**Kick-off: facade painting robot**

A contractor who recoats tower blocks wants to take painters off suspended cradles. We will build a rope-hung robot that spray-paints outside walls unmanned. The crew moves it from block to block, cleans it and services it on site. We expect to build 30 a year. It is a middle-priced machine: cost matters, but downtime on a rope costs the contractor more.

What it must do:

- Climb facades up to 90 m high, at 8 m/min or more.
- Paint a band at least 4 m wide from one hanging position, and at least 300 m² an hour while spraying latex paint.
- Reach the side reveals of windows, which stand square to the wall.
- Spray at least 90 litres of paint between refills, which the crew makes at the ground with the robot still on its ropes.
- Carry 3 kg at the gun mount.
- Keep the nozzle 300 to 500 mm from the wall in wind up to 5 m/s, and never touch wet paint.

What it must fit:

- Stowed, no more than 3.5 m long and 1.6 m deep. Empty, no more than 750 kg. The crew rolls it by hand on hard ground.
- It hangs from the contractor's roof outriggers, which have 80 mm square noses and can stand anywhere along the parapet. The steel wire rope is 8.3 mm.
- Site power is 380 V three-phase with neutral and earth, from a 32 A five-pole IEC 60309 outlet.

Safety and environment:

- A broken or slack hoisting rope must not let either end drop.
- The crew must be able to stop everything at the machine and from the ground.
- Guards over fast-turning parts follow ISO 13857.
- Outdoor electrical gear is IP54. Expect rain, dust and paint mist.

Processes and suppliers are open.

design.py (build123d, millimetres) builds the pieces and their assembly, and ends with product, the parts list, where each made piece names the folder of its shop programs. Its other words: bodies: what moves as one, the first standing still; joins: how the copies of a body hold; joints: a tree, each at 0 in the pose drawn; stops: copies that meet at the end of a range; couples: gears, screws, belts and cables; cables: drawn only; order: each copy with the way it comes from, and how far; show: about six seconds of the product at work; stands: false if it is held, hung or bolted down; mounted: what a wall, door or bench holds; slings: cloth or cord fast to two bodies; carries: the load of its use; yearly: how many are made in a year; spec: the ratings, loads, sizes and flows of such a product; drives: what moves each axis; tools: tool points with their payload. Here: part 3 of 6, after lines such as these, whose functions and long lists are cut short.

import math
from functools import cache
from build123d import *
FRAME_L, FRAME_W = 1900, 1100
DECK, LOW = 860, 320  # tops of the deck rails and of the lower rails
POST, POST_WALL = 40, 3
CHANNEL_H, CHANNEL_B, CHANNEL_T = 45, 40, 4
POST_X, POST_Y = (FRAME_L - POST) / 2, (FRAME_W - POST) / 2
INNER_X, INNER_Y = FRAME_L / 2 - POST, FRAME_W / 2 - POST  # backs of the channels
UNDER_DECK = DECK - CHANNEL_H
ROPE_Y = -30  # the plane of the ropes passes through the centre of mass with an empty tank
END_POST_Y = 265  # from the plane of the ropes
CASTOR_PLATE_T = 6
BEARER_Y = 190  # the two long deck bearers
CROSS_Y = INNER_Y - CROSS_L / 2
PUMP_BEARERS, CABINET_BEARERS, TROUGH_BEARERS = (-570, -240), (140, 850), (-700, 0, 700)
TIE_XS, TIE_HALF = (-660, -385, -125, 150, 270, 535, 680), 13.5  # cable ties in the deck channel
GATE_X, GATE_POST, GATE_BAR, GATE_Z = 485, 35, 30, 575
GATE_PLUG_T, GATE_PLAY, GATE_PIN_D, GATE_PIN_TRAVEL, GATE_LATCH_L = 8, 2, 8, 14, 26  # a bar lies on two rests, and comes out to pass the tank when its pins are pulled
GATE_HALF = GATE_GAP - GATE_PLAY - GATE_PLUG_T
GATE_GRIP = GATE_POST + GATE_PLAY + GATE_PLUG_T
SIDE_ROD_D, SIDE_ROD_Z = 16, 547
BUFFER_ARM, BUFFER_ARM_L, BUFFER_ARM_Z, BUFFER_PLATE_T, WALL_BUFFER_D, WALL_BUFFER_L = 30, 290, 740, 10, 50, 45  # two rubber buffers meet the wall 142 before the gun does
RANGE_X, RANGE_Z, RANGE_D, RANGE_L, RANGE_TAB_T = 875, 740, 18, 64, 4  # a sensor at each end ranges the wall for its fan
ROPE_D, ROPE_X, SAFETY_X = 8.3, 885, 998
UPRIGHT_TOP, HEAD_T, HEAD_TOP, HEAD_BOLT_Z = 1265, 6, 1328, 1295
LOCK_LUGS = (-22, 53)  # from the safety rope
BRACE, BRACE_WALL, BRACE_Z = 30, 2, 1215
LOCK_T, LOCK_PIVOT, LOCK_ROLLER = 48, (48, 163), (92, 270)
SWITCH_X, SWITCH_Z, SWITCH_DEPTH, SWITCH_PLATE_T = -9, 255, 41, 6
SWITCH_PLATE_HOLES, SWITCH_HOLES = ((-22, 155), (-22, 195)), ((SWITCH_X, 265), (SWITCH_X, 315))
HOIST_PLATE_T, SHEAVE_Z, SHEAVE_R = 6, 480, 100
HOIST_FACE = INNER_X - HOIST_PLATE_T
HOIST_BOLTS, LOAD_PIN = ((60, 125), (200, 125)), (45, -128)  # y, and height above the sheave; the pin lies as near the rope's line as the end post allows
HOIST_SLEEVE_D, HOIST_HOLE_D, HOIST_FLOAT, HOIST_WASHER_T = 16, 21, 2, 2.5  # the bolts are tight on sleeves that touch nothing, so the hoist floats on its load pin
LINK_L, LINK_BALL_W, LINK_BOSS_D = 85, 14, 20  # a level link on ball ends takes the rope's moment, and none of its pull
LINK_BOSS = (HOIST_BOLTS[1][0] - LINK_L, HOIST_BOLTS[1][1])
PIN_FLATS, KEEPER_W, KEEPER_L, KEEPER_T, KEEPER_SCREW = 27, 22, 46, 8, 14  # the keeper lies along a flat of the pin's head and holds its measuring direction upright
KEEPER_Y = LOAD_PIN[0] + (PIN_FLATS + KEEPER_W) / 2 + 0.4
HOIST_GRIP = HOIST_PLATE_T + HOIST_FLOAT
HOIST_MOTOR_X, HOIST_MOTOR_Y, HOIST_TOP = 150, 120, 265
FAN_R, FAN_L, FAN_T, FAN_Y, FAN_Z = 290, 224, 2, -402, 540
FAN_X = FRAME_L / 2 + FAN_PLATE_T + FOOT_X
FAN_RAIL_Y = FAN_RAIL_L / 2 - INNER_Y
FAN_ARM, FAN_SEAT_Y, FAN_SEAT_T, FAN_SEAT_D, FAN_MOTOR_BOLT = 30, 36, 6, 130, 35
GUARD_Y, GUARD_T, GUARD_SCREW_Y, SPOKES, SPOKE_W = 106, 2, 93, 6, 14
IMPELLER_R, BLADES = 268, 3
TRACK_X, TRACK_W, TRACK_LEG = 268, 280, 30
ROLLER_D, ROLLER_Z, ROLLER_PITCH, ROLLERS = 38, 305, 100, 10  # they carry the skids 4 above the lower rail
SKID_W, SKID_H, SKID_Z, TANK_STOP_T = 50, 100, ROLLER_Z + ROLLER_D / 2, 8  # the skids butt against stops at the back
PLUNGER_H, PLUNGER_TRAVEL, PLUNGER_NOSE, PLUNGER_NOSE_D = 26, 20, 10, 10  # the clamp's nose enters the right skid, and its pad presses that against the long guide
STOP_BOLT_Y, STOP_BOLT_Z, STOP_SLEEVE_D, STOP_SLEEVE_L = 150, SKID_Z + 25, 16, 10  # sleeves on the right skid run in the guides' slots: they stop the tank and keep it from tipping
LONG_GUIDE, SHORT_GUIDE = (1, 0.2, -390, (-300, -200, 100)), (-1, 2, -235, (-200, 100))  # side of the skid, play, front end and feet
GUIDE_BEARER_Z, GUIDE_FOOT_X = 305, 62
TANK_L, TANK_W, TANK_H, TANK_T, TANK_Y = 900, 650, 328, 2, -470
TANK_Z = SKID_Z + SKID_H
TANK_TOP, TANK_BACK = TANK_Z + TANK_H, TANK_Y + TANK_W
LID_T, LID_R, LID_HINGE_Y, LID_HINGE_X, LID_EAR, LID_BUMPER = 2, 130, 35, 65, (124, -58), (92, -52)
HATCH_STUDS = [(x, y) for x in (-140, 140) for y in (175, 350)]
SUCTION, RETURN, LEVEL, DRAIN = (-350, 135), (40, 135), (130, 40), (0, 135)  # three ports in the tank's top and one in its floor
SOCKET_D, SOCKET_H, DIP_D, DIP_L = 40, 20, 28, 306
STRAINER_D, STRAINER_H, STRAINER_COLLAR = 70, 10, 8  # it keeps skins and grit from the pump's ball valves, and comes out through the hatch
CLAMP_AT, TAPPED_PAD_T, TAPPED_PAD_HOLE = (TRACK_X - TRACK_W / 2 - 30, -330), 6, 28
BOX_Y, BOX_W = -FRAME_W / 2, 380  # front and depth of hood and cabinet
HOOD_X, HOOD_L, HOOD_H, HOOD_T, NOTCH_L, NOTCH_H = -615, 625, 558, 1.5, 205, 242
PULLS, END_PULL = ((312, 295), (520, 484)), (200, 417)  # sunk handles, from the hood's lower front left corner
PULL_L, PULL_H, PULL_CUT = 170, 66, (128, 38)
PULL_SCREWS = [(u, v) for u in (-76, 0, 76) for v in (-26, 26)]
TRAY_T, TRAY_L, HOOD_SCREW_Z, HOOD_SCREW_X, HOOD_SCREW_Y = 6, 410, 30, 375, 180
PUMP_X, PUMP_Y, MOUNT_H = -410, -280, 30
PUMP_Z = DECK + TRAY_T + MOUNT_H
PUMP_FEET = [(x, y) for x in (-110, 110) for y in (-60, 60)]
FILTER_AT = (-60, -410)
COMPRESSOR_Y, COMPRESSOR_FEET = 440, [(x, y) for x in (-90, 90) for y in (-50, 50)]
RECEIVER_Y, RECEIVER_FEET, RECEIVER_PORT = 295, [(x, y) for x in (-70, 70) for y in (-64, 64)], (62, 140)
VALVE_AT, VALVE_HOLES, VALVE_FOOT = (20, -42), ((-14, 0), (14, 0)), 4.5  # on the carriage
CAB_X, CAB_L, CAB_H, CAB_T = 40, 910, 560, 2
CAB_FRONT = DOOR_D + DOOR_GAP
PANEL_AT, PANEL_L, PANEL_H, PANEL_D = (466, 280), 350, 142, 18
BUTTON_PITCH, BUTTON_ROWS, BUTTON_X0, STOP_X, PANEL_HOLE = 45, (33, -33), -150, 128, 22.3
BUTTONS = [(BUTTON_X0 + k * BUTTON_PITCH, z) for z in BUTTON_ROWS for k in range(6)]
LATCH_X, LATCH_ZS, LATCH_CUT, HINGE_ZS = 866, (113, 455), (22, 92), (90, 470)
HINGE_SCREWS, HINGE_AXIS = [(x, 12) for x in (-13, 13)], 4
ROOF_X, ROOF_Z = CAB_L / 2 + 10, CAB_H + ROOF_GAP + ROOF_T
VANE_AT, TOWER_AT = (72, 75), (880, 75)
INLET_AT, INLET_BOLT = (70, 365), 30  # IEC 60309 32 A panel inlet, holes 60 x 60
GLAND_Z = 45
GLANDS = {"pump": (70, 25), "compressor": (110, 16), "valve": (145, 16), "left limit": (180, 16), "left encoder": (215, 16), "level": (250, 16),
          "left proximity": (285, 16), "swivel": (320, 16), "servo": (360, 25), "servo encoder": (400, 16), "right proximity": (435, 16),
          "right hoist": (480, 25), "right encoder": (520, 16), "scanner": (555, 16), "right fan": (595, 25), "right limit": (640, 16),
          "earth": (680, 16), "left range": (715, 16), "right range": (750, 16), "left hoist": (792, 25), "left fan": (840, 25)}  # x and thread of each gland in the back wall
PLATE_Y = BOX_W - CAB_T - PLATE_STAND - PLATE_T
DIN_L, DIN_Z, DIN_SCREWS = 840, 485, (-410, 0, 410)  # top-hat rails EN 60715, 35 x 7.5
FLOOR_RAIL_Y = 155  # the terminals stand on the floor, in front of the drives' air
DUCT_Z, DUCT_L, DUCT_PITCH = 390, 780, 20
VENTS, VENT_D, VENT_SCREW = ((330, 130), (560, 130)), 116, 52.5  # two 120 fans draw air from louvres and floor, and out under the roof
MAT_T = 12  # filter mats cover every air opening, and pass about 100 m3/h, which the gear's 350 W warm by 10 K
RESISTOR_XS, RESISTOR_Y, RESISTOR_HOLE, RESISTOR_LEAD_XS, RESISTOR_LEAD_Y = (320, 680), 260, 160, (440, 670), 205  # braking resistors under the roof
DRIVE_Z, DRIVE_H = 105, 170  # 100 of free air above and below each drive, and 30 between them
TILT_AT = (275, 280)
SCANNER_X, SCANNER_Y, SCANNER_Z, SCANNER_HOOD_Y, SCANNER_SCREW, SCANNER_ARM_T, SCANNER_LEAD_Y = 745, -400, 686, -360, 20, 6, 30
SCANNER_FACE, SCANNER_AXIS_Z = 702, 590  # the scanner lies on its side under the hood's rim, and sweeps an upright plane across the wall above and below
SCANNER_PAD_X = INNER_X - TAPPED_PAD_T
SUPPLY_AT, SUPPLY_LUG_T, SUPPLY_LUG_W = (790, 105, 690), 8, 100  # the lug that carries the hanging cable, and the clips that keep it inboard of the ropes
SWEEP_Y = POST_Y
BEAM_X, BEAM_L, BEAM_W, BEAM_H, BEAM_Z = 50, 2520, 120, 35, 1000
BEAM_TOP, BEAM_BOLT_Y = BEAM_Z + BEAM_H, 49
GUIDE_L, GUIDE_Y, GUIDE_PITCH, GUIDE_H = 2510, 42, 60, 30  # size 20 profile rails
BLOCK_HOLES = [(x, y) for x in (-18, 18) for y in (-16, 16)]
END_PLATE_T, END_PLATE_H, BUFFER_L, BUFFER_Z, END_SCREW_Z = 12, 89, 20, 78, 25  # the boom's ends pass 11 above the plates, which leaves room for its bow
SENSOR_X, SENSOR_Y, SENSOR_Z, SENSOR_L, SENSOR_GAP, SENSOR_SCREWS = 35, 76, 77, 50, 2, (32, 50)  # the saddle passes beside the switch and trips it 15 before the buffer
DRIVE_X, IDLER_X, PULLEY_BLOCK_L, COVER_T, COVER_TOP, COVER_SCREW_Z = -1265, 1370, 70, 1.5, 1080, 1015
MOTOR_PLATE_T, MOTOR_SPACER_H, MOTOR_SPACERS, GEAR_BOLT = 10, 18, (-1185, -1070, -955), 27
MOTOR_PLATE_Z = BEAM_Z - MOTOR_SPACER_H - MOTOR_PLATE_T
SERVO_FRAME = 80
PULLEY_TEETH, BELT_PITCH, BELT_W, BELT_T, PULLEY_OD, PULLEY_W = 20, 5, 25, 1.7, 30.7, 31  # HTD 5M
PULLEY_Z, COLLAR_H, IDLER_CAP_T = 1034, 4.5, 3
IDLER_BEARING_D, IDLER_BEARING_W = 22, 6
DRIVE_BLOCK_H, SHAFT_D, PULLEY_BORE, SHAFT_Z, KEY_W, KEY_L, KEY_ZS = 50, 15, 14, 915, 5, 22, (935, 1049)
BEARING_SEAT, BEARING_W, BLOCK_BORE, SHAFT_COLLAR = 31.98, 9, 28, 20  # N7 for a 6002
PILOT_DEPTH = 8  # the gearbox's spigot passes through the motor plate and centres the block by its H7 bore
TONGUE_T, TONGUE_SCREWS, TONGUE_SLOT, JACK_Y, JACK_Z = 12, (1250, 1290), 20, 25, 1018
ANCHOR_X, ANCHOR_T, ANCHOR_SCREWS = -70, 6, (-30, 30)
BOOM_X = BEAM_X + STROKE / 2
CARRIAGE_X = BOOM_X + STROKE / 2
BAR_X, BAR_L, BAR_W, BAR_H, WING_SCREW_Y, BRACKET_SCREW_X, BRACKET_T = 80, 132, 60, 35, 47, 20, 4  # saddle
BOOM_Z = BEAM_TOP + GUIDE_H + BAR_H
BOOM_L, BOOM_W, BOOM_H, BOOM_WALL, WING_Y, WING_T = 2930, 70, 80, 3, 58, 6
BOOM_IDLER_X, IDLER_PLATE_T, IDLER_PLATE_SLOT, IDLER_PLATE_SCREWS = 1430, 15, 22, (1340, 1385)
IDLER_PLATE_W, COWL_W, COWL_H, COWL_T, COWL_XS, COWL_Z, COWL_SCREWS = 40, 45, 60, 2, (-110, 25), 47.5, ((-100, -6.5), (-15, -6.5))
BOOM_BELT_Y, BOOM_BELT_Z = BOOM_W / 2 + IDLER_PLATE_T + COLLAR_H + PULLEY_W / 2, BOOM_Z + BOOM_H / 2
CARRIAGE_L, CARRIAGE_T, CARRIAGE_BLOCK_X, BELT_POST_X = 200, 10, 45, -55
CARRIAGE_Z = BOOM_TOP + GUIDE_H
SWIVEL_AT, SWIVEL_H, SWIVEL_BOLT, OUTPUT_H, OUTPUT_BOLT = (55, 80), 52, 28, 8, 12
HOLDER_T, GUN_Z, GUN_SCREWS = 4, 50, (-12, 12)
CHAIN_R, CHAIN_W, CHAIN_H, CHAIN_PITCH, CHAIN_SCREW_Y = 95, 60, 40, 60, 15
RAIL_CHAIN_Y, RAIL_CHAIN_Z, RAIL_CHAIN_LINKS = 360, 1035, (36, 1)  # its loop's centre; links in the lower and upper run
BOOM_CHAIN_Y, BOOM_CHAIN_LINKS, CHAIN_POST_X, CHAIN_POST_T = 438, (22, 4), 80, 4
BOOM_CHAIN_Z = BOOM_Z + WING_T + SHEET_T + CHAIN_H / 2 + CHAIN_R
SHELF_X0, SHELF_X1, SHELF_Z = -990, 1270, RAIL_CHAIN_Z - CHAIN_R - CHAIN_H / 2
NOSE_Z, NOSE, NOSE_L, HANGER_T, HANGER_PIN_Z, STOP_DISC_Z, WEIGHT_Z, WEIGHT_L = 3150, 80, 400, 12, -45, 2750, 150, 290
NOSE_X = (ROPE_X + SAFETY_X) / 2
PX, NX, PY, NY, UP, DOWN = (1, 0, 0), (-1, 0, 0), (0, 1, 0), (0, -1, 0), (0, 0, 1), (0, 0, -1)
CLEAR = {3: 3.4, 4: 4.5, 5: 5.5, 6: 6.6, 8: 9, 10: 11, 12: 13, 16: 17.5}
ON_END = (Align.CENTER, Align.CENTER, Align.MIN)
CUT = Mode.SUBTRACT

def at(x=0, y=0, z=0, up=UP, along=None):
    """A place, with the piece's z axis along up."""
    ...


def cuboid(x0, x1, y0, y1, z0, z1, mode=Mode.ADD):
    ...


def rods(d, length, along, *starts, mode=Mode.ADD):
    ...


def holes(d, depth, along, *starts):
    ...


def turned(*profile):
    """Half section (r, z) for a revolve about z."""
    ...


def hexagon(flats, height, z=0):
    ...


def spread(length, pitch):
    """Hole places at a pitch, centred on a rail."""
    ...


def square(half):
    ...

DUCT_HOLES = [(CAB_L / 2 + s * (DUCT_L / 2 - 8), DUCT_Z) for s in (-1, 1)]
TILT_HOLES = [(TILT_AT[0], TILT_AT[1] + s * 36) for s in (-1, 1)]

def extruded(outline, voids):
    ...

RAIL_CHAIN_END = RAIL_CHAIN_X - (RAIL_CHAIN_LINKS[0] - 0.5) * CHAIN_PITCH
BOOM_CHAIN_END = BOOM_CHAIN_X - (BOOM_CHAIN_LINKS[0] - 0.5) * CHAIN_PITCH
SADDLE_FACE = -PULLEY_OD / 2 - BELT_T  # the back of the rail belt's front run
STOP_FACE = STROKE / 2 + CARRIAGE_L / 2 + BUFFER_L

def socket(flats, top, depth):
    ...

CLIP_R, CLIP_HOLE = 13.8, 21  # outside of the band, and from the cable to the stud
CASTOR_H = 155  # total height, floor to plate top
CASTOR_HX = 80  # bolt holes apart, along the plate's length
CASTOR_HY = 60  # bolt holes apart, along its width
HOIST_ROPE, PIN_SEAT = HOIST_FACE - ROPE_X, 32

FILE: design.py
def make_hoist_sheave():
    root = SHEAVE_R - ROPE_D / 2 - 0.2
    with BuildPart() as sheave:
        revolve(turned((0, -16.5), (20, -16.5), (20, -13.8), (30, -13.8), (30, -5), (80, -5), (85, -12), (106, -12), (106, -9), (root, -4.5), (root, 4.5), (106, 9), (106, 12),
                       (85, 12), (80, 5), (30, 5), (30, 13.8), (20, 13.8), (20, 92), (0, 92)), Axis.Z)
        with PolarLocations(55, 6):
            Hole(14)
    return sheave.part


def make_hoist_motor():
    x, y = HOIST_MOTOR_X, HOIST_MOTOR_Y
    with BuildPart() as motor:
        with BuildSketch(Plane.XY.offset(20)):
            with Locations((x, y)):
                RectangleRounded(144, 144, 20)
        extrude(amount=12)
        with BuildSketch(Plane.XY.offset(32)):
            with Locations((x, y)):
                Circle(60)
                with PolarLocations(62, 20):
                    Rectangle(16, 5)
        extrude(amount=148)
        rods(150, HOIST_TOP - 180, UP, (x, y, 180))  # cowl over brake, speed limiter and encoder
        fillet(motor.edges().group_by(Axis.Z)[-1], 14)
        cuboid(x - 42, x + 42, 0, y - 55, 90, 170)  # terminal box
        rods(10, 70, NY, (x, y - 70, 215))  # hand release
        rods(18, 35, NY, (x, y - 120, 215))
    return motor.part


def make_load_pin():
    with BuildPart() as pin:
        add(hexagon(PIN_FLATS, 22))
        rods(20, HOIST_GRIP + PIN_SEAT, DOWN, (0, 0, 0))  # screwed home, then backed off until its mark points up
        rods(16, HOIST_GRIP + PIN_SEAT + 18, DOWN, (0, 0, 0))
    return pin.part


def make_torque_link():
    with BuildPart() as link:
        rods(19, LINK_BALL_W, UP, (0, 0, 0), (LINK_L, 0, 0))
        rods(28, LINK_BALL_W - 4, UP, (0, 0, 2), (LINK_L, 0, 2))
        rods(10, LINK_L, PX, (0, 0, LINK_BALL_W / 2))
        rods(15, LINK_L / 2 + 5, PX, (0, 0, LINK_BALL_W / 2))
        cuboid(-15, 16, -15, 15, -2, 0, CUT)
        cuboid(-15, 16, -15, 15, LINK_BALL_W, LINK_BALL_W + 2, CUT)
        holes(10.05, LINK_BALL_W, UP, (0, 0, 0), (LINK_L, 0, 0))
    return link.part


# ---------------------------------------------------------------- safety lock: origin on the safety rope, level with its bolts; +x is toward the working rope
def make_lock_body():
    half = LOCK_T / 2
    with BuildPart() as lock:
        with BuildSketch(Plane.XZ) as side:
            Polygon((-37, 35), (68, 35), (68, 175), (28, 222), (-37, 222), align=None)
            fillet(side.vertices(), 10)
        extrude(amount=half, both=True)
        with BuildSketch(Plane.XZ):
            with Locations(*((x, 18) for x in LOCK_LUGS)):
                SlotOverall(64, 26, rotation=90)
        extrude(amount=POST / 2, both=True)
        for s in (-1, 1):  # heads of the case's bolts
            rods(13, 4, (0, s, 0), *((x, s * half, z) for x, z in ((-22, 52), (53, 52), (-22, 115))))
            holes(6, 12, (0, -s, 0), *((x, s * half, z) for x, z in SWITCH_PLATE_HOLES))
        holes(CLEAR[12], POST, PY, *((x, -POST / 2, 0) for x in LOCK_LUGS))
        holes(11, 240, UP, (0, 0, 0))
        holes(16.2, LOCK_T, PY, (LOCK_PIVOT[0], -half, LOCK_PIVOT[1]))
    return lock.part


def make_lock_arm():
    (px, pz), (rx, rz), inside = LOCK_PIVOT, LOCK_ROLLER, LOCK_T / 2 + 0.3
    with BuildPart() as arm:
        with BuildSketch(Plane.XZ):
            with Locations(LOCK_PIVOT):
                Circle(22)
            with Locations(LOCK_ROLLER):
                Circle(27)
            make_hull()
        extrude(amount=inside + 4, both=True)
        cuboid(0, 150, -inside, inside, 100, 320, CUT)
        rods(16, 2 * inside + 18, PY, (px, -inside - 9, pz), (rx, -inside - 9, rz))
        rods(33, 2 * inside, PY, (rx, -inside, rz))  # the roller that rides the working rope
        rods(66, 4, PY, (rx, -inside, rz), (rx, inside - 4, rz))  # its flanges stand wide, so that the rope never bears sideways on the arm
    return arm.part


def make_limit_switch():
    with BuildPart() as switch:
        cuboid(-20, 20, -SWITCH_DEPTH, 0, 0, 70)
        fillet(switch.edges().filter_by(Axis.Y), 4)
        cuboid(-14, 14, -SWITCH_DEPTH + 3, -6, 70, 92)
        rods(14, 14, NY, (0, -SWITCH_DEPTH + 3, 81))
        with BuildSketch(Plane.XZ.offset(SWITCH_DEPTH + 7)):
            SlotCenterPoint((40, 97), (80, 113), 7)
        extrude(amount=4)
        rods(17, 12, NY, (80, -SWITCH_DEPTH - 3, 113))
        holes(CLEAR[5], SWITCH_DEPTH, NY, *((x - SWITCH_X, 0, z - SWITCH_Z) for x, z in SWITCH_HOLES))
    return switch.part


FORK_L = 160


def make_rope_fork():
    with BuildPart() as fork:
        with BuildSketch(Plane.XZ):
            with Locations((0, -16)):
                SlotOverall(70, 36, rotation=90)
        extrude(amount=14, both=True)
        rods(18, FORK_L - 40, DOWN, (0, 0, -40))
        cuboid(-20, 20, -HANGER_T / 2 - 0.3, HANGER_T / 2 + 0.3, -32, 20, CUT)
        holes(16.5, 28, PY, (0, -14, 0))
    return fork.part


def make_stop_disc():
    """The flat ring meets the limit switch's roller; the dish leaves room for its overtravel, and the working rope passes through."""
    with BuildPart() as disc:
        revolve(turned((ROPE_D / 2, 50), (16, 50), (80, 0), (150, 0), (150, 4), (81, 4), (16, 55), (16, 95), (ROPE_D / 2, 95)), Axis.Z)
        holes(16, 4, UP, (SAFETY_X - ROPE_X, 0, 0))
    return disc.part


def make_rope_weight():
    with BuildPart() as weight:
        revolve(turned((0, 0), (31, 0), (35, 4), (35, WEIGHT_L - 20), (15, WEIGHT_L), (0, WEIGHT_L)), Axis.Z)
    return weight.part


# ---------------------------------------------------------------- fan unit, about the middle of the drum
def make_fan_stator():
    with BuildPart() as stator:
        rods(120, 20, NY, (0, FAN_SEAT_Y, 0))
        rods(50, 40, NY, (0, FAN_SEAT_Y, 0))
        rods(106, 66, NY, (0, -2, 0))
        holes(6, 14, NY, *((x, FAN_SEAT_Y, z) for x, z in square(FAN_MOTOR_BOLT)))
    return stator.part


def make_fan_rotor():
    with BuildPart() as rotor:
        rods(138, 100, NY, (0, 14, 0))
        fillet(rotor.edges().group_by(Axis.Y)[0], 14)
        holes(50.2, 20, NY, (0, 14, 0))
        holes(107, 66.4, NY, (0, -1.8, 0))
    return rotor.part


def make_impeller():
    with BuildPart() as blade:
        for r, chord, pitch in ((66, 56, 42), (170, 115, 26), (IMPELLER_R - 6, 105, 18)):
            with BuildSketch(Plane((r, 0, 0), x_dir=UP, z_dir=PX)):  # midway between the guards
                Rectangle(chord, 3, rotation=pitch)
        loft()
    with BuildPart() as impeller:
        rods(148, 60, NY, (0, 22, 0))
        with Locations(*(Rot(0, 50 + k * 360 / BLADES, 0) for k in range(BLADES))):
            add(blade.part)
        holes(138, 60, NY, (0, 22, 0))
    return impeller.part


# ---------------------------------------------------------------- tank fittings and paint supply
ROLLER_PLAY = 1  # lets it drop in between the rails; shims fill it before the screws are drawn up
ROLLER_L = TRACK_W - 2 * CHANNEL_T - ROLLER_PLAY


def make_roller():
    with BuildPart() as roller:
        rods(ROLLER_D, ROLLER_L - 8, PX, (4 - ROLLER_L / 2, 0, 0))
        rods(12, ROLLER_L, PX, (-ROLLER_L / 2, 0, 0))
        holes(8, 15, PX, (-ROLLER_L / 2, 0, 0), (ROLLER_L / 2 - 15, 0, 0))
    return roller.part


def make_toggle_clamp():
    with BuildPart() as clamp:
        cuboid(-25, 25, -36, 36, 0, 4)
        cuboid(-22, 25, -14, 14, 4, 38)
        rods(20, 110, (0, -0.97, 0.24), (-17, -5, 38))
        holes(12.1, 60, NX, (25, 0, PLUNGER_H))
        holes(CLEAR[5], 4, UP, (0, -TAPPED_PAD_HOLE, 0), (0, TAPPED_PAD_HOLE, 0))
    return clamp.part


def make_clamp_plunger():
    reach = TRACK_X - SKID_W / 2 - CLAMP_AT[0]
    with BuildPart() as plunger:
        rods(12, reach + 22, NX, (reach, 0, PLUNGER_H))
        rods(18, 6, PX, (25 + PLUNGER_TRAVEL, 0, PLUNGER_H))  # the spindle's lock nut
        rods(22, 12, NX, (reach, 0, PLUNGER_H))
        rods(PLUNGER_NOSE_D, PLUNGER_NOSE, PX, (reach, 0, PLUNGER_H))
        chamfer(plunger.edges().group_by(Axis.X)[-1], 2)
    return plunger.part


def make_chest_handle():
    with BuildPart() as handle:
        with BuildSketch(Plane.XZ):
            RectangleRounded(84, 46, 8)
        extrude(amount=2)
        rods(13, 20, PX, (-34, -7, 10), (14, -7, 10))
        with BuildLine() as bail:
            FilletPolyline((-14, -7, 10), (-42, -7, 10), (-42, -12, -42), (42, -12, -42), (42, -7, 10), (14, -7, 10), radius=9)
        with BuildSketch(Plane((-14, -7, 10), z_dir=PX)):
            Circle(3.5)
        sweep(path=bail.wire())
    return handle.part


NIPPLE_H, ELBOW_Z, ELBOW_L = 32, 24, 85


def make_hose_fitting(ferrule, bore):
    """An elbow that points to the back, low enough to pass under the deck; its lever coupling frees the hose by hand."""
    with BuildPart() as fitting:
        rods(24, 14, DOWN, (0, 0, 0))
        add(hexagon(32, 7))
        rods(28, ELBOW_Z + 14, UP, (0, 0, 0))
        rods(bore + 8, ELBOW_L, PY, (0, 0, ELBOW_Z))
        rods(ferrule + 6, 28, PY, (0, 24, ELBOW_Z))
        rods(ferrule, 30, NY, (0, ELBOW_L, ELBOW_Z))
        cuboid(-ferrule / 2 - 9, ferrule / 2 + 9, 28, 50, ELBOW_Z - 3, ELBOW_Z + 3)  # the levers, folded
        holes(bore, ELBOW_Z + 14 + bore / 2 + 1, UP, (0, 0, -14))
        holes(bore - 0.2, ELBOW_L, PY, (0, 0, ELBOW_Z))
    return fitting.part


def make_suction_strainer():
    """Origin at the dip tube's mouth; its spring collar grips the tube."""
    r, tube = STRAINER_D / 2, DIP_D / 2
    with BuildPart() as strainer:
        revolve(turned((0, -STRAINER_H), (r, -STRAINER_H), (r, 0), (tube + 2, 0), (tube + 2, STRAINER_COLLAR), (tube + 0.5, STRAINER_COLLAR), (tube, STRAINER_COLLAR - 0.5), (tube, 0),
                       (tube - 2, 0), (tube - 2, -1), (r - 1, -1), (r - 1, 1 - STRAINER_H), (0, 1 - STRAINER_H)), Axis.Z)
        with Locations((0, 0, -STRAINER_H)), PolarLocations(0.6 * r, 6):
            Cylinder(r / 4, 1, align=ON_END, mode=CUT)
    return strainer.part


def make_drain_plug():  # DIN 908
    with BuildPart() as plug:
        rods(24, 14, DOWN, (0, 0, 0))
        rods(29, 4, UP, (0, 0, 0))
        socket(12, 4, 7.5)
    return plug.part


def make_level_sensor():
    with BuildPart() as sensor:
        rods(24, 20, DOWN, (0, 0, 0))
        add(hexagon(32, 10))
        rods(30, NIPPLE_H, UP, (0, 0, 0))
    return sensor.part


PUMP_CYLINDER, PUMP_INLET_Z, PUMP_CASE_Z, PUMP_AXIS_Z, FILTER_Z = 260, 31, 226, 346, 106

FILTER_PORT = (FILTER_AT[0] - 48 - PUMP_X, -85, PUMP_CASE_Z + 38)


def make_pump_drive():
    with BuildPart() as pump:
        with BuildSketch():
            RectangleRounded(260, 160, 15)
        extrude(amount=6)
        cuboid(-70, 70, -30, 30, 6, PUMP_AXIS_Z)
        with BuildSketch(Plane.YZ.offset(-170)):  # motor
            with Locations((0, PUMP_AXIS_Z)):
                Circle(72)
                with PolarLocations(74, 16):
                    Rectangle(12, 6)
        extrude(amount=320)
        with BuildSketch(Plane.YZ.offset(150)):  # gears, eccentric and connecting rod
            with Locations((0, PUMP_CASE_Z + 115)):
                RectangleRounded(170, 230, 25)
        extrude(amount=170)
        holes(CLEAR[8], 6, UP, *((x, y, 0) for x, y in PUMP_FEET))
        holes(48, 32, UP, (PUMP_CYLINDER, 0, PUMP_CASE_Z))
        holes(16, 20, PY, FILTER_PORT)
    return pump.part


def make_pump_cylinder():
    with BuildPart() as cylinder:
        revolve(turned((0, PUMP_INLET_Z), (16, PUMP_INLET_Z), (16, 50), (26, 50), (26, 190), (34, 190), (34, PUMP_CASE_Z), (24, PUMP_CASE_Z), (24, PUMP_CASE_Z + 30), (0, PUMP_CASE_Z + 30)), Axis.Z)
        add(hexagon(54, 40, 55))  # inlet valve housing
    return cylinder.part


def make_pump_filter():
    with BuildPart() as body:
        rods(60, 170, UP, (0, 0, FILTER_Z))
        add(hexagon(52, 30, FILTER_Z + 170))
        cuboid(-60, -10, 0, 45, PUMP_CASE_Z + 28, PUMP_CASE_Z + 48)
        rods(16, 18, PY, (-48, 45, FILTER_PORT[2]))
        rods(36, 28, NY, (0, -25, FILTER_Z + 30))  # prime valve
        rods(22, 30, PY, (0, 25, FILTER_Z + 110))  # pressure sensor
    return body.part


def make_compressor():
    with BuildPart() as unit:
        cuboid(-105, 105, -60, 60, 0, 4)
        cuboid(-70, 70, -30, 30, 4, 30)
        rods(104, 190, PX, (-95, 0, 70))
        for x in (-62, 62):
            cuboid(x - 30, x + 30, -32, 32, 100, 165)
        holes(CLEAR[6], 4, UP, *((x, y, 0) for x, y in COMPRESSOR_FEET))
    return unit.part


def make_air_receiver():
    x, top = RECEIVER_PORT
    with BuildPart() as receiver:
        rods(110, 250, PX, (-125, 0, 70))
        fillet(receiver.edges().filter_by(GeomType.CIRCLE), 30)
        cuboid(-85, 85, -73, 73, 0, 4)
        cuboid(-60, 60, -25, 25, 4, 25)
        rods(16, 20, DOWN, (-x, 0, top), (x, 0, top))
        rods(14, 40, UP, (0, 0, 120))  # safety valve
        holes(CLEAR[6], 4, UP, *((u, v, 0) for u, v in RECEIVER_FEET))
    return receiver.part


def make_air_valve():
    with BuildPart() as valve:
        cuboid(-20, 20, -15, 15, 0, VALVE_FOOT)
        cuboid(-9, 9, -15, 15, VALVE_FOOT, 45)
        cuboid(-9.5, 9.5, -15, 15, 45, 80)
        holes(CLEAR[4], VALVE_FOOT, UP, *((x, y, 0) for x, y in VALVE_HOLES))
    return valve.part


def make_pull_frame():
    with BuildPart() as frame:
        with BuildSketch():
            RectangleRounded(PULL_L, PULL_H, 6)
            RectangleRounded(PULL_CUT[0] - 1, PULL_CUT[1] - 1, 4, mode=CUT)
            with Locations(*PULL_SCREWS):
                Circle(CLEAR[4] / 2, mode=CUT)
        extrude(amount=2)
    return frame.part


def make_pull_pocket():
    with BuildPart() as pocket:
        with BuildSketch(Plane.XY.offset(2)):
            RectangleRounded(PULL_CUT[0] - 1, PULL_CUT[1] - 1, 4)
        extrude(amount=-24)
        with BuildSketch(Plane.XY.offset(2)):
            RectangleRounded(PULL_CUT[0] - 5, PULL_CUT[1] - 5, 2)
        extrude(amount=-22, mode=CUT)
    return pocket.part


# ---------------------------------------------------------------- electrical gear; each stands on z = 0, with y up
def make_button_body():
    with BuildPart() as body:
        revolve(turned((0, -48), (11, -48), (11, 0), (14.7, 0), (14.7, 9), (13.5, 11), (11.2, 11), (11.2, 6), (0, 6)), Axis.Z)
    return body.part


@cache
def make_button_cap():
    with BuildPart() as cap:
        rods(22.2, 8, UP, (0, 0, 6))
        fillet(cap.edges().group_by(Axis.Z)[-1], 2)
    return cap.part


def make_selector_knob():
    with BuildPart() as knob:
        rods(22.2, 7, UP, (0, 0, 6))
        cuboid(-3, 3, -10, 10, 13, 27)
    return knob.part


def make_key_barrel():
    with BuildPart() as barrel:
        rods(22.2, 7, UP, (0, 0, 6))
        with BuildSketch(Plane.YZ):  # the key, left in it
            with Locations((0, 16)):
                Rectangle(9, 8)
            with Locations((0, 28)):
                RectangleRounded(22, 20, 7)
            with Locations((0, 33)):
                Circle(2.5, mode=CUT)
        extrude(amount=1.1, both=True)
    return barrel.part


def make_stop_body():
    with BuildPart() as body:
        revolve(turned((0, -48), (11, -48), (11, 0), (30, 0), (30, 2), (14.7, 2), (14.7, 11), (9, 11), (9, 20), (0, 20)), Axis.Z)
    return body.part


def make_stop_head():
    with BuildPart() as head:
        rods(40, 19, UP, (0, 0, 20))
        fillet(head.edges().group_by(Axis.Z)[-1], 8)
    return head.part


def make_latch():
    with BuildPart() as latch:
        with BuildSketch():
            RectangleRounded(30, 106, 7)
        extrude(amount=5)
        with BuildSketch():
            RectangleRounded(LATCH_CUT[0] - 0.4, LATCH_CUT[1] - 0.4, 3)
        extrude(amount=-14)
        cuboid(-7, 7, -18, 44, 5, 7)
        rods(14, 3, UP, (0, -34, 5))
    return latch.part


LATCH_GRIP, LATCH_SPINDLE = CAB_FRONT + CAB_T, 30


def make_latch_back():
    with BuildPart() as back:
        cuboid(-14, 14, -50, 50, -LATCH_GRIP, -CAB_T)
        with BuildSketch():
            RectangleRounded(LATCH_CUT[0] - 0.4, LATCH_CUT[1] - 0.4, 3)
        extrude(amount=-14, mode=CUT)
        holes(16.2, 17, DOWN, (0, LATCH_SPINDLE, 0))
        holes(10.1, LATCH_GRIP, DOWN, (0, LATCH_SPINDLE, 0))
    return back.part


def make_latch_cam():
    """Its tongue reaches 13 behind the cabinet's return, and its ramps draw the door onto the seal."""
    with BuildPart() as cam:
        rods(16, 2.8, UP, (0, 0, -17))
        rods(10, LATCH_GRIP - 17, DOWN, (0, 0, -17))
        with BuildSketch(Plane.YZ.offset(-10)):
            with Locations((0, -LATCH_GRIP)):
                Polygon((-12, -5), (12, -5), (12, -3.5), (5, 0), (-5, 0), (-12, -3.5), align=None)
        extrude(amount=42)
    return cam.part


def make_filter_mat(length, width):
    with BuildPart() as mat:
        with BuildSketch():
            RectangleRounded(length, width, 5)
        extrude(amount=MAT_T)
    return mat.part


def make_outlet_mat():
    with BuildPart() as mat:
        rods(VENT_D + 20, MAT_T, UP, (0, 0, 0))
    return mat.part


RESISTOR_W, RESISTOR_Z = 60, 23


def make_braking_resistor():
    with BuildPart() as resistor:
        cuboid(-150, 150, -RESISTOR_W / 2, RESISTOR_W / 2, RESISTOR_Z - 15, RESISTOR_Z + 15)
        for s in (-1, 1):  # feet, which leave air under it
            cuboid(s * 147, s * 150, -20, 20, 0, 10)
            cuboid(s * 147, s * (RESISTOR_HOLE + 8), -20, 20, 0, 3)
            holes(CLEAR[4], 3, UP, (s * RESISTOR_HOLE, 0, 0))
    return resistor.part


def make_door_seal():
    """A hollow bulb, 23 high when free: a hand's 60 N squeeze it into the gap of 20."""
    with BuildPart() as seal:
        for wall, mode in ((0, Mode.ADD), (1.5, CUT)):
            with BuildSketch(Plane.XY.offset(-wall)):
                RectangleRounded(CAB_L - 16 - 2 * wall, CAB_H - 16 - 2 * wall, 10 - wall)
                RectangleRounded(CAB_L - 42 + 2 * wall, CAB_H - 42 + 2 * wall, 2 + wall, mode=CUT)
            extrude(amount=CAB_T - CAB_FRONT + 2 * wall, mode=mode)
        holes(3, 3, NY, (0, 22 - CAB_H / 2, -10))  # lets the bulb breathe
    return seal.part


PLUG_X, PLUG_TOP, PLUG_L = 58, 38, 112  # the plug's axis from the wall, its top under the inlet's middle, its length


def make_inlet():
    """Angled panel inlet; origin on the cabinet's wall."""
    with BuildPart() as inlet:
        with BuildSketch(Plane.YZ):
            RectangleRounded(76, 76, 6)
        extrude(amount=6)
        rods(56, PLUG_X, PX, (0, 0, 0))
        with Locations((PLUG_X, 0, 0)):
            Sphere(29)
        rods(57, PLUG_TOP, DOWN, (PLUG_X, 0, 0))
        rods(70, 14, UP, (PLUG_X, 0, -PLUG_TOP))
        rods(56, 14, DOWN, (PLUG_X, 0, -PLUG_TOP))  # takes the connector's locking ring
        holes(CLEAR[5], 6, PX, *((0, y, z) for y, z in square(INLET_BOLT)))
    return inlet.part


@cache
def make_plug():
    with BuildPart() as plug:
        revolve(turned((0, 0), (33, 0), (33, -22), (29, -26), (26, -78), (19, -86), (19, -PLUG_L), (0, -PLUG_L)), Axis.Z)
        holes(56, 16, DOWN, (0, 0, 0))
    return plug.part


def din_unit(width, high, deep):
    """A housing that hooks over a 35 top-hat rail, whose flanges lie just under z = 0."""
    cuboid(-width / 2, width / 2, -high / 2, high / 2, -4, 0.65 * deep)
    cuboid(-width / 2, width / 2, -22, 22, 0, deep)
    cuboid(-width / 2, width / 2, -17.6, 17.6, -1.1, 0, CUT)
    cuboid(-width / 2, width / 2, -15, 15, -4, 0, CUT)


@cache
def make_din_gear(width, deep, poles):
    with BuildPart() as gear:
        din_unit(width, 90, deep)
        for k in range(poles):  # toggles or terminal covers
            x = (k + 0.5) * width / poles - width / 2
            cuboid(x - 5, x + 5, -8, 8, deep, deep + 5)
    return gear.part


TERMINAL_L, TERMINAL_H, DIN_H = 800, 50, 7.5


def make_terminal_row():
    with BuildPart() as row:
        din_unit(TERMINAL_L, TERMINAL_H, 70)
        with Locations((0, 0, 70)), GridLocations(20, 1, TERMINAL_L // 20 - 1, 1):
            Box(1.5, TERMINAL_H, 16, mode=CUT)
    return row.part


def make_din_rail():
    with BuildPart() as rail:
        with BuildSketch(Plane.YZ):
            Polygon((-13.5, 0), (13.5, 0), (13.5, DIN_H - 1), (17.5, DIN_H - 1), (17.5, DIN_H), (12.5, DIN_H), (12.5, 1), (-12.5, 1), (-12.5, DIN_H), (-17.5, DIN_H), (-17.5, DIN_H - 1), (-13.5, DIN_H - 1), align=None)
        extrude(amount=DIN_L / 2, both=True)
        holes(CLEAR[4], 1, UP, *((x, 0, 0) for x in DIN_SCREWS))
    return rail.part


def make_duct():
    with BuildPart() as duct:
        cuboid(-DUCT_L / 2, DUCT_L / 2, -15, 15, 0, 3)
        cuboid(16 - DUCT_L / 2, DUCT_L / 2 - 16, -15, 15, 0, 60)
        cuboid(16 - DUCT_L / 2, DUCT_L / 2 - 16, -13, 13, 3, 58, CUT)
        with Locations((0, 0, 32)), GridLocations(DUCT_PITCH, 1, DUCT_L // DUCT_PITCH - 2, 1):  # slots between its fingers
            Box(10, 30, 50, mode=CUT)
        holes(CLEAR[4], 3, UP, *((x - CAB_L / 2, 0, 0) for x, _ in DUCT_HOLES))
    return duct.part


@cache
def make_drive_unit(width, deep):
    with BuildPart() as drive:
        cuboid(-width / 2, width / 2, -14, DRIVE_H + 14, 0, 3)
        cuboid(-width / 2, width / 2, 0, DRIVE_H, 0, deep)
        cuboid(-width / 2 + 8, width / 2 - 8, DRIVE_H - 70, DRIVE_H - 12, deep, deep + 4)  # keypad
        with Locations((0, DRIVE_H, 20)), GridLocations(10, 1, width // 10 - 1, 1):  # heat sink
            Box(5, 30, 28, mode=CUT)
        holes(CLEAR[4], 3, UP, (0, -7, 0), (0, DRIVE_H + 7, 0))
    return drive.part


def make_vent_fan():
    with BuildPart() as fan:
        with BuildSketch():
            RectangleRounded(120, 120, 6)
            Circle(VENT_D / 2, mode=CUT)
            Circle(24)
            with PolarLocations(40, 7):  # the blades
                Rectangle(40, 2)
        extrude(amount=38)
        holes(4, 38, UP, *((x, y, 0) for x, y in square(VENT_SCREW)))
    return fan.part


def make_inclinometer():
    with BuildPart() as sensor:
        cuboid(-22, 22, -43, 43, 0, 3)
        cuboid(-22, 22, -29, 29, 0, 30)
        holes(CLEAR[4], 3, UP, *((0, z - TILT_AT[1], 0) for _, z in TILT_HOLES))
    return sensor.part


def make_scanner():
    with BuildPart() as scanner:
        cuboid(-30, 30, -30, 30, -28, 0)
        rods(52, 22, DOWN, (0, 0, -28))
        holes(5, 11, DOWN, (-SCANNER_SCREW, 0, 0), (SCANNER_SCREW, 0, 0))
    return scanner.part


VANE_H, STEM_L = 92, 14


def make_anemometer():
    with BuildPart() as body:
        revolve(turned((0, -STEM_L), (8, -STEM_L), (8, 0), (21, 0), (21, 74), (12, VANE_H), (4, VANE_H), (4, VANE_H + 12), (6, VANE_H + 12), (6, VANE_H + 15), (0, VANE_H + 15)), Axis.Z)
    return body.part


def make_anemometer_cups():
    z = VANE_H + 20
    with BuildPart() as cup:
        with BuildSketch(Plane.XY.offset(z)):
            with Locations((56, 0)):
                Circle(21)
                Circle(19, mode=CUT)
                Rectangle(25, 25, align=Align.MIN, mode=Mode.INTERSECT)
        revolve(axis=Axis((56, 0, z), PY))
        cuboid(8, 36.5, 0, 4, z - 3, z + 3)
    with BuildPart() as cups:
        revolve(turned((4.1, VANE_H + 0.2), (12, VANE_H + 0.2), (12, z + 6), (0, z + 10), (0, VANE_H + 15.2), (6.1, VANE_H + 15.2), (6.1, VANE_H + 11.8), (4.1, VANE_H + 11.8)), Axis.Z)
        with Locations(*(Rot(0, 0, 50 + 120 * k) for k in range(3))):
            add(cup.part)
    return cups.part


def make_tower_stem():
    with BuildPart() as stem:
        revolve(turned((0, -STEM_L), (8, -STEM_L), (8, 0), (26, 0), (26, 6), (16, 12), (16, 48), (9, 54), (9, 88), (23, 122), (23, 136), (0, 136)), Axis.Z)
    return stem.part


def make_tower_lens():
    with BuildPart() as lens:
        rods(46, 62, UP, (0, 0, 136))
        fillet(lens.edges().group_by(Axis.Z)[-1], 6)
    return lens.part


def make_proximity_switch():
    with BuildPart() as switch:
        rods(12, SENSOR_L, UP, (0, 0, 0))
    return switch.part


def make_range_sensor():
    with BuildPart() as sensor:
        rods(RANGE_D, RANGE_L, UP, (0, 0, 0))
        holes(RANGE_D - 4, 1, DOWN, (0, 0, RANGE_L))
    return sensor.part


def make_antenna():
    with BuildPart() as antenna:
        rods(46, 35, UP, (0, 0, 0))
        fillet(antenna.edges().group_by(Axis.Z)[-1], 12)
        rods(16, STEM_L, DOWN, (0, 0, 0))
    return antenna.part


def make_cable_tie():
    with BuildPart() as tie:
        with BuildSketch(Plane.YZ):
            with Locations((-19, 0)):
                RectangleRounded(38 + 2.4, 2 * TIE_HALF + 1.2, 2.2)
                RectangleRounded(38, 2 * TIE_HALF - 1.2, 1, mode=CUT)
        extrude(amount=2.4, both=True)
    return tie.part


# ---------------------------------------------------------------- sweep: guides, gear motor, pulleys, belts, chains, gun
def guide_section(play):
    w, n, h = 10 + play, 7.3 + play, 17.5
    right = [(w, -play), (w, 0.45 * h), (n, 0.58 * h), (n, 0.68 * h), (w, 0.8 * h), (w, h + play)]
    return extruded(right + [(-y, z) for y, z in right[::-1]], [])


@cache
def make_guide_rail(length):
    with BuildPart() as rail:
        extrude(guide_section(0), length / 2, both=True)
        with Locations(*((x, 0, 17.5) for x in spread(length, GUIDE_PITCH))):
            CounterBoreHole(3, 4.75, 8.5)
    return rail.part


@cache
def make_guide_block():
    with BuildPart() as block:
        cuboid(-25.25, 25.25, -22, 22, 4.6, GUIDE_H)
        cuboid(-38.75, 38.75, -21.3, 21.3, 4.6, GUIDE_H - 1.3)  # end caps with wipers
        extrude(guide_section(0.15), 40, both=True, mode=CUT)
        holes(5, 6, DOWN, *((x, y, GUIDE_H) for x, y in BLOCK_HOLES))
    return block.part


SERVO_PLUGS, SERVO_PLUG_Y, OUTPUT_SUNK = (265, 305), -60, 6


def make_sweep_gearbox():
    """Origin on the hollow output, in the face that it is bolted by."""
    half, spigot = SERVO_FRAME / 2, MOTOR_PLATE_T + PILOT_DEPTH
    with BuildPart() as box:
        cuboid(-half, half, -half, half, -SERVO_FRAME, 0)
        chamfer(box.edges().filter_by(Axis.Z), 4)
        rods(72, 110, PX, (half, 0, -half))
        cuboid(150, 165, 1 - half, half - 1, 1 - SERVO_FRAME, -1)
        rods(BLOCK_BORE - 0.02, spigot, UP, (0, 0, 0))
        holes(SHAFT_D + 6, spigot + OUTPUT_SUNK, DOWN, (0, 0, spigot))
        holes(30.2, SERVO_FRAME, DOWN, (0, 0, 1 - OUTPUT_SUNK))
        holes(50.4, 12.4, DOWN, (0, 0, -13.8))
        holes(6, 14, DOWN, *((x, y, 0) for x, y in square(GEAR_BOLT)))
    return box.part


def make_sweep_motor():
    half = SERVO_FRAME / 2
    with BuildPart() as motor:
        cuboid(165, 325, 1 - half, half - 1, 1 - SERVO_FRAME, -1)
        chamfer(motor.edges().filter_by(Axis.X), 9)
        rods(20, 25, PY, *((x, SERVO_PLUG_Y, -half) for x in SERVO_PLUGS))
    return motor.part


def make_sweep_output():
    with BuildPart() as sleeve:
        rods(30, SERVO_FRAME - OUTPUT_SUNK - 2, DOWN, (0, 0, -OUTPUT_SUNK))
        rods(50, 12, DOWN, (0, 0, -14))  # bevel wheel
        holes(SHAFT_D, SERVO_FRAME, DOWN, (0, 0, 0))
        cuboid(0, SHAFT_D / 2 + 2.3, -KEY_W / 2 - 0.02, KEY_W / 2 + 0.02, -SERVO_FRAME, 0, CUT)
    return sleeve.part


@cache
def pulley_blank():
    with BuildPart() as pulley:
        with BuildSketch():
            Circle(PULLEY_OD / 2)
            with PolarLocations(PULLEY_OD / 2 - 0.55, PULLEY_TEETH):
                Circle(1.6, mode=CUT)
        extrude(amount=PULLEY_W)
        rods(36, 2, UP, (0, 0, 0), (0, 0, PULLEY_W - 2))
    return pulley.part


def make_drive_pulley():
    with BuildPart() as pulley:
        add(pulley_blank())
        holes(PULLEY_BORE, PULLEY_W, UP, (0, 0, 0))
        cuboid(0, PULLEY_BORE / 2 + 2.3, -KEY_W / 2 - 0.02, KEY_W / 2 + 0.02, 0, PULLEY_W, CUT)
    return pulley.part


def make_idler_pulley():
    with BuildPart() as pulley:
        add(pulley_blank())
        holes(IDLER_BEARING_D - 2, PULLEY_W, UP, (0, 0, 0))
        holes(IDLER_BEARING_D - 0.01, IDLER_BEARING_W, UP, (0, 0, 0), (0, 0, PULLEY_W - IDLER_BEARING_W))
    return pulley.part


@cache
def make_belt(centres):
    with BuildPart() as belt:
        with BuildSketch():
            SlotCenterToCenter(centres, PULLEY_OD + 2 * BELT_T)
            SlotCenterToCenter(centres, PULLEY_OD + 0.02, mode=CUT)
        extrude(amount=BELT_W / 2, both=True)
    return belt.part


@cache
def make_energy_chain(lower, upper):
    """Origin at the centre of its loop; both runs go toward -x and end in a plate with two screws."""
    loop = [(CHAIN_R * math.sin(k * math.pi / 5), -CHAIN_R * math.cos(k * math.pi / 5)) for k in range(6)]
    pins = [(-k * CHAIN_PITCH, -CHAIN_R) for k in range(lower, 0, -1)] + loop + [(-k * CHAIN_PITCH, CHAIN_R) for k in range(1, upper + 1)]
    links = [Location(((a[0] + b[0]) / 2, (a[1] + b[1]) / 2), math.degrees(math.atan2(b[1] - a[1], b[0] - a[0]))) for a, b in zip(pins, pins[1:])]
    half, ends = CHAIN_W / 2, ((0.5 - lower) * CHAIN_PITCH, (0.5 - upper) * CHAIN_PITCH)
    with BuildPart() as chain:
        for side in (-1, 1):
            for cheeks, inset, size in ((links[::2], 2, CHAIN_H), (links[1::2], 3.5, CHAIN_H - 1)):  # outer and inner cheeks take turns
                with BuildSketch(Plane.XZ.offset(side * (half - inset))):
                    with Locations(*cheeks):
                        SlotCenterToCenter(CHAIN_PITCH - 1.3, size)
                extrude(amount=1.5, both=True)
            with BuildSketch(Plane.XZ.offset(side * (half - 1))):
                with Locations(*pins):
                    Circle(7)
            extrude(amount=1.5, both=True)
        with BuildSketch(Plane.XZ):  # crossbars
            with Locations(*links[1:-1]), Locations((0, CHAIN_H / 2 - 5), (0, 5 - CHAIN_H / 2)):
                Rectangle(16, 3)
        extrude(amount=half - 2.5, both=True)
        for x, z in zip(ends, (-CHAIN_R - CHAIN_H / 2, CHAIN_R - CHAIN_H / 2)):
            cuboid(x - 18, x + 18, 2.5 - half, half - 2.5, z, z + 4)
            holes(CLEAR[5], 4, UP, (x, -CHAIN_SCREW_Y, z), (x, CHAIN_SCREW_Y, z))
    return chain.part


def make_swivel_case():
    with BuildPart() as case:
        with BuildSketch():
            RectangleRounded(70, 70, 7)
        extrude(amount=SWIVEL_H)
        holes(30.2, 20, DOWN, (0, 0, SWIVEL_H))
        holes(44.4, 10.4, DOWN, (0, 0, SWIVEL_H - 9.8))
        holes(CLEAR[5], SWIVEL_H, UP, *((x, y, 0) for x, y in square(SWIVEL_BOLT)))
    return case.part


def make_swivel_output():
    with BuildPart() as output:
        revolve(turned((0, -20), (22, -20), (22, -10), (15, -10), (15, 0.2), (24, 0.2), (24, OUTPUT_H), (0, OUTPUT_H)), Axis.Z)
        holes(4, 7, DOWN, *((x, y, OUTPUT_H) for x, y in square(OUTPUT_BOLT)))
    return output.part


GUN_PAINT_Z, GUN_AIR_Y, GUN_AIR_Z, GUN_FRONT, NOZZLE_Y = 58, -46, 37, 85, 125
TIP_THREAD, TIP_PITCH = 22.2, 1.814  # 7/8-14 UNF, the usual tip guard thread


def make_gun():
    """Origin on the swivel's axis; it sprays toward +y."""
    with BuildPart() as gun:
        cuboid(-20, 32 - HOLDER_T, -22, 22, -18, 22)
        rods(54, 48, NY, (0, -22, 0))  # air cylinder that lifts the needle
        rods(22, 22, NY, (0, -70, 0))
        rods(6, 56, PX, (-28, -84, 0))
        rods(32, GUN_FRONT - 22, PY, (0, 22, 0))
        rods(TIP_THREAD, 12, PY, (0, GUN_FRONT, 0))
        rods(30, 22, UP, (0, 0, 22))
        rods(16, GUN_PAINT_Z, UP, (0, 0, 0))  # the paint comes in by a live swivel on the axis
        rods(10, GUN_AIR_Z, UP, (0, GUN_AIR_Y, 0))
        holes(6, 12, NX, *((32 - HOLDER_T, y, 0) for y in GUN_SCREWS))
    return gun.part


def make_tip_guard():
    with BuildPart() as guard:
        rods(30, 22, PY, (0, GUN_FRONT, 0))
        with BuildSketch(Plane.YZ):
            Polygon((GUN_FRONT + 15, -10), (NOZZLE_Y + 15, -32), (NOZZLE_Y + 15, -24), (NOZZLE_Y - 10, 0), (NOZZLE_Y + 15, 24), (NOZZLE_Y + 15, 32), (GUN_FRONT + 15, 10), align=None)
        extrude(amount=11, both=True)
        holes(TIP_THREAD, 14, PY, (0, GUN_FRONT, 0))
    return guard.part


# ---------------------------------------------------------------- where each copy stands
TURN = Rot(0, 0, 180)


def both(*places):
    """At the left end or the front, and again turned half round."""
    return [*places, *(TURN * p for p in places)]


def on(bases, *places):
    return [b * p for b in bases for p in places]


def at_ropes(*places):
    """At the left end of the ropes' plane, and again at the right."""
    return on([at(0, ROPE_Y)], *both(*places))


def brace_place(side, way, angle):
    a = math.radians(angle)
    along = Vector(0, way * math.cos(a), -math.sin(a))
    return at(side * POST_X, ROPE_Y + way * (POST / 2 + HEAD_T), BRACE_Z, (way, 0, 0), along)


CORNERS = [at(sx * POST_X, sy * POST_Y, CASTOR_H) for sy, sx in square(1)]
CASTORS = on(CORNERS, Rot(0, 0, 90))
CASTOR_HOLES = [(sx * CASTOR_HY / 2, sy * CASTOR_HX / 2) for sx, sy in square(1)]
HOISTS = at_ropes(at(-HOIST_FACE, 0, SHEAVE_Z))
HOIST_SLEEVES = on(HOISTS, *(at(0, y, z, NX) for y, z in HOIST_BOLTS))
LINK_BOSSES = on(HOISTS, at(0, *LINK_BOSS, NX))
LINK_SEAT = HOIST_GRIP + HOIST_WASHER_T
LINK_HEAD = at(z=LINK_SEAT + LINK_BALL_W + HOIST_WASHER_T)
KEEPERS = on(HOISTS, at(-HOIST_PLATE_T, KEEPER_Y, LOAD_PIN[1], NX))
LOCKS = at_ropes(at(-SAFETY_X, 0, HEAD_BOLT_Z))
SWITCH_FACE = -LOCK_T / 2 - SWITCH_PLATE_T
SWITCHES = [at(s * (SAFETY_X - SWITCH_X), ROPE_Y + SWITCH_FACE, HEAD_BOLT_Z + SWITCH_Z) for s in (-1, 1)]
NOSES = [at(s * NOSE_X, ROPE_Y, NOSE_Z) for s in (-1, 1)]
FORKS = [at(x, ROPE_Y, NOSE_Z + HANGER_PIN_Z) for x in (-SAFETY_X, -ROPE_X, ROPE_X, SAFETY_X)]
FANS = [at(s * FAN_X, FAN_Y, FAN_Z) for s in (-1, 1)]
DRUMS = [FANS[0], FANS[1] * Rot(0, 180, 0)]
GUARDS = on(FANS, at(0, -GUARD_Y, 0, NY), at(0, GUARD_Y, 0, PY))
TANK = at(0, TANK_Y, TANK_Z)
PORTS = [*(at(*p, TANK_TOP) for p in (SUCTION, RETURN, LEVEL)), at(*DRAIN, TANK_Z, DOWN)]
LID_HINGES = [at(s * LID_HINGE_X, TANK_Y + LID_HINGE_Y, TANK_TOP + LID_T) for s in (-1, 1)]
HATCH_PLACES = [at(x, TANK_Y + LID_HINGE_Y + y, TANK_TOP) for x, y in HATCH_STUDS]
STOP_SLEEVES = [at(TRACK_X + s * SKID_W / 2, STOP_BOLT_Y, STOP_BOLT_Z, (s, 0, 0)) for s in (1, -1)]
TRACK_RAILS = [at(s * TRACK_X - w * TRACK_W / 2, 0, LOW - CHANNEL_H, UP, (0, -w, 0)) for s in (-1, 1) for w in (1, -1)]
GATE_PLUGS = [at(s * GATE_HALF, y, GATE_Z, (s, 0, 0), UP) for y in (-POST_Y, POST_Y) for s in (-1, 1)]
GATE_PINS = on(GATE_PLUGS, at(z=GATE_GRIP))
BUFFER_ARMS = [at(s * GATE_X, POST_Y + GATE_POST / 2, BUFFER_ARM_Z, PY) for s in (-1, 1)]
RANGE_TABS = [at(s * RANGE_X, POST_Y, RANGE_Z, PY, (s, 0, 0)) for s in (-1, 1)]
HOOD = at(HOOD_X, BOX_Y, DECK)
PULL_PLACES = on([HOOD], *(at(x, 0, z, NY) for x, z in PULLS), at(0, *END_PULL, NX))
PUMP = at(PUMP_X, PUMP_Y, PUMP_Z)
CABINET = at(CAB_X, BOX_Y, DECK)
PANEL_Y = CAB_T + PANEL_D
OPERATORS = on([CABINET], *(at(PANEL_AT[0] + x, PANEL_Y - CAB_T, PANEL_AT[1] + z, NY) for x, z in (*BUTTONS, (STOP_X, 0))))
LATCHES = on([CABINET], *(at(LATCH_X, 0, z, NY) for z in LATCH_ZS))
DOOR_HINGES = on([CABINET], *(at(0, CAB_FRONT, z, NX, UP) for z in HINGE_ZS))
HINGE_HOLES = on(DOOR_HINGES, *(at(x, s * y) for s in (-1, 1) for x, y in HINGE_SCREWS))
STUDS = [  # each lug lies along its stud's x
    CABINET * at(40, 250, CAB_T), CABINET * at(CAB_T, 60, 260, PX, DOWN), CABINET * at(85, CAB_T, 250, PY, DOWN),  # earth: cabinet, and from it to the door
    at(800, POST / 2 - BEARER_Y, DECK - POST / 2, PY, NX), at(-90, -BEARER_Y, DECK, UP, NX), at(-232, -215, DECK + TRAY_T),  # frame, and from it to the pump tray
    at(340, POST / 2 - BEARER_Y, DECK - POST / 2, PY, DOWN), at(400, 145, TANK_TOP, UP, PY),  # and to the tank
    CABINET * at(240, 60, CAB_H - CAB_T, DOWN, NX), CABINET * at(240, CAB_T, 490, PY, NX),  # the door's check wire
]
SMALL_GLANDS = on([CABINET], *(at(x, BOX_W, GLAND_Z, PY) for x, size in GLANDS.values() if size == 16), at(*VANE_AT, CAB_H), at(*TOWER_AT, CAB_H))
LARGE_GLANDS = on([CABINET], *(at(x, BOX_W, GLAND_Z, PY) for x, size in GLANDS.values() if size == 25))
FLOOR_RAIL = CABINET * at(CAB_L / 2, FLOOR_RAIL_Y, CAB_T)
VANE, TOWER = CABINET * at(*VANE_AT, ROOF_Z), CABINET * at(*TOWER_AT, ROOF_Z)
INLET = CABINET * at(CAB_L, *INLET_AT)
SUPPLY_GLAND = at(*SUPPLY_AT, DOWN)
CLIPS = [at(POST_X, BOX_Y + INLET_AT[0] + CLIP_HOLE, UNDER_DECK, DOWN, PY), at(SUPPLY_AT[0] + CLIP_HOLE, -BEARER_Y, DECK - POST, DOWN)]
SCANNER_ARM = at(SCANNER_PAD_X, SCANNER_Y, FAN_Z)
SCANNER = at(SCANNER_FACE, SCANNER_Y, SCANNER_AXIS_Z, PX, UP)
BEAM = at(BEAM_X, SWEEP_Y, BEAM_Z)
END_PLATES = on([BEAM], *(at(s * (BEAM_L + END_PLATE_T) / 2, 0, 0) for s in (-1, 1)))
SENSOR_BRACKETS = [p * at(s * END_PLATE_T / 2, 0, SENSOR_Z, (0, 0, s), (s, 0, 0)) for p, s in zip(END_PLATES, (1, -1))]
DRIVE = at(DRIVE_X, SWEEP_Y, MOTOR_PLATE_Z)
SEAT_Z = MOTOR_PLATE_T + DRIVE_BLOCK_H
COVERS = [at(DRIVE_X, SWEEP_Y, COVER_TOP), at(IDLER_X, SWEEP_Y, COVER_TOP) * TURN]
BOOM = at(BOOM_X, SWEEP_Y, BOOM_Z)
BARS = on([BOOM], at(-BAR_X), at(BAR_X))
BOOM_IDLERS = [at(BOOM_X + s * BOOM_IDLER_X, SWEEP_Y + BOOM_W / 2 + IDLER_PLATE_T, BOOM_BELT_Z, PY, (s, 0, 0)) for s in (-1, 1)]
IDLER_PLATE_SEATS = on(BOOM_IDLERS, *(at(x - BOOM_IDLER_X) for x in IDLER_PLATE_SCREWS))
TONGUE_SEATS = [at(x, SWEEP_Y + s * BEAM_BOLT_Y, BEAM_Z - TONGUE_T, DOWN) for x in TONGUE_SCREWS for s in (-1, 1)]
COWLS = [p * at(0, s * (COWL_W - 2 * COWL_T - IDLER_PLATE_W) / 2, COWL_Z, DOWN) for p, s in zip(BOOM_IDLERS, (-1, 1))]
IDLERS = [at(IDLER_X, SWEEP_Y, PULLEY_Z - COLLAR_H), *BOOM_IDLERS]
STOPS = on([BOOM], at(-STOP_FACE, 0, BOOM_H) * TURN, at(STOP_FACE, 0, BOOM_H))
CARRIAGE = at(CARRIAGE_X, SWEEP_Y, CARRIAGE_Z)
SWIVEL = CARRIAGE * at(*SWIVEL_AT, CARRIAGE_T)
HOLDER = SWIVEL * at(z=SWIVEL_H + OUTPUT_H)
ANCHOR_JAW = at(ANCHOR_X, SWEEP_Y + BOOM_BELT_Y, BOOM_BELT_Z - PULLEY_OD / 2 - BELT_T, DOWN)
SADDLE_JAW = at(BOOM_X, SWEEP_Y + SADDLE_FACE, PULLEY_Z + PULLEY_W / 2, NY)

CHAIN_ENDS = [at(RAIL_CHAIN_END, RAIL_CHAIN_Y, SHELF_Z), at(BOOM_X, RAIL_CHAIN_Y, SHELF_Z + 2 * CHAIN_R),
              at(BOOM_CHAIN_END, BOOM_CHAIN_Y, BOOM_CHAIN_Z - CHAIN_R - CHAIN_H / 2), at(CARRIAGE_X + CHAIN_POST_X, BOOM_CHAIN_Y, BOOM_CHAIN_Z + CHAIN_R - CHAIN_H / 2)]
BUNDLE_Y, HOIST_CABLE_Z, FAN_CABLE_Z = -FRAME_W / 2 + 10, DECK - 28, DECK - 15.5


def on_plate(x, z, proud=0):
    return CABINET * at(x, PLATE_Y - proud, z, NY)


PLACES = {
    "Castor pad": CORNERS,
    "Corner post": on(CORNERS, at(z=CASTOR_PLATE_T)),
    "Lower rail": both(at(0, -INNER_Y, LOW - CHANNEL_H / 2, NY)),
    "Lower end rail": both(at(-INNER_X, 0, LOW - CHANNEL_H / 2, NX)),
    "End post": at_ropes(*(at(-POST_X, y, LOW) for y in (-END_POST_Y, 0, END_POST_Y))),
    "Gate post": [at(-GATE_X, y, LOW) if s < 0 else at(GATE_X, y, LOW) * TURN for y in (-POST_Y, POST_Y) for s in (-1, 1)],
    "Gate rest": on(GATE_PLUGS, at(z=GATE_PLUG_T + GATE_PLAY, up=DOWN)),
    "Buffer arm": BUFFER_ARMS,
    "Buffer plate": on(BUFFER_ARMS, at(z=BUFFER_ARM_L)),
    "Range tab": RANGE_TABS,
    "Side rod": [at(s * GATE_X, 0, SIDE_ROD_Z) for s in (-1, 1)],
    "Fan rail": [at(-POST_X, FAN_RAIL_Y, FAN_Z), at(POST_X, FAN_RAIL_Y, FAN_Z) * TURN],
    "Fan plate": [at(-FRAME_L / 2, FAN_Y, FAN_Z) * TURN, at(FRAME_L / 2, FAN_Y, FAN_Z)],
    "Hoist plate": at_ropes(at(-INNER_X, 0, SHEAVE_Z)),
    "Link boss": LINK_BOSSES,
    "Track rail": TRACK_RAILS,
    "Tank stop": [at(s * TRACK_X, TANK_BACK, LOW) for s in (-1, 1)],
    "Guide bearer": [at(TRACK_X, y, GUIDE_BEARER_Z) for y in LONG_GUIDE[-1]],
    "Air tray": [at(z=LOW)],
    "Tapped pad": [at(*CLAMP_AT, LOW), SCANNER_ARM * at(up=NX)],
    "Deck rail": both(at(0, -INNER_Y, DECK - CHANNEL_H / 2, NY)),
    "Deck end rail": both(at(-INNER_X, 0, DECK - CHANNEL_H / 2, NX)),
    "Long bearer": both(at(0, -BEARER_Y, DECK - POST / 2)),
    "Cross bearer": [*(at(x, -CROSS_Y, DECK) for x in PUMP_BEARERS + CABINET_BEARERS), *(at(x, CROSS_Y, DECK) for x in TROUGH_BEARERS)],
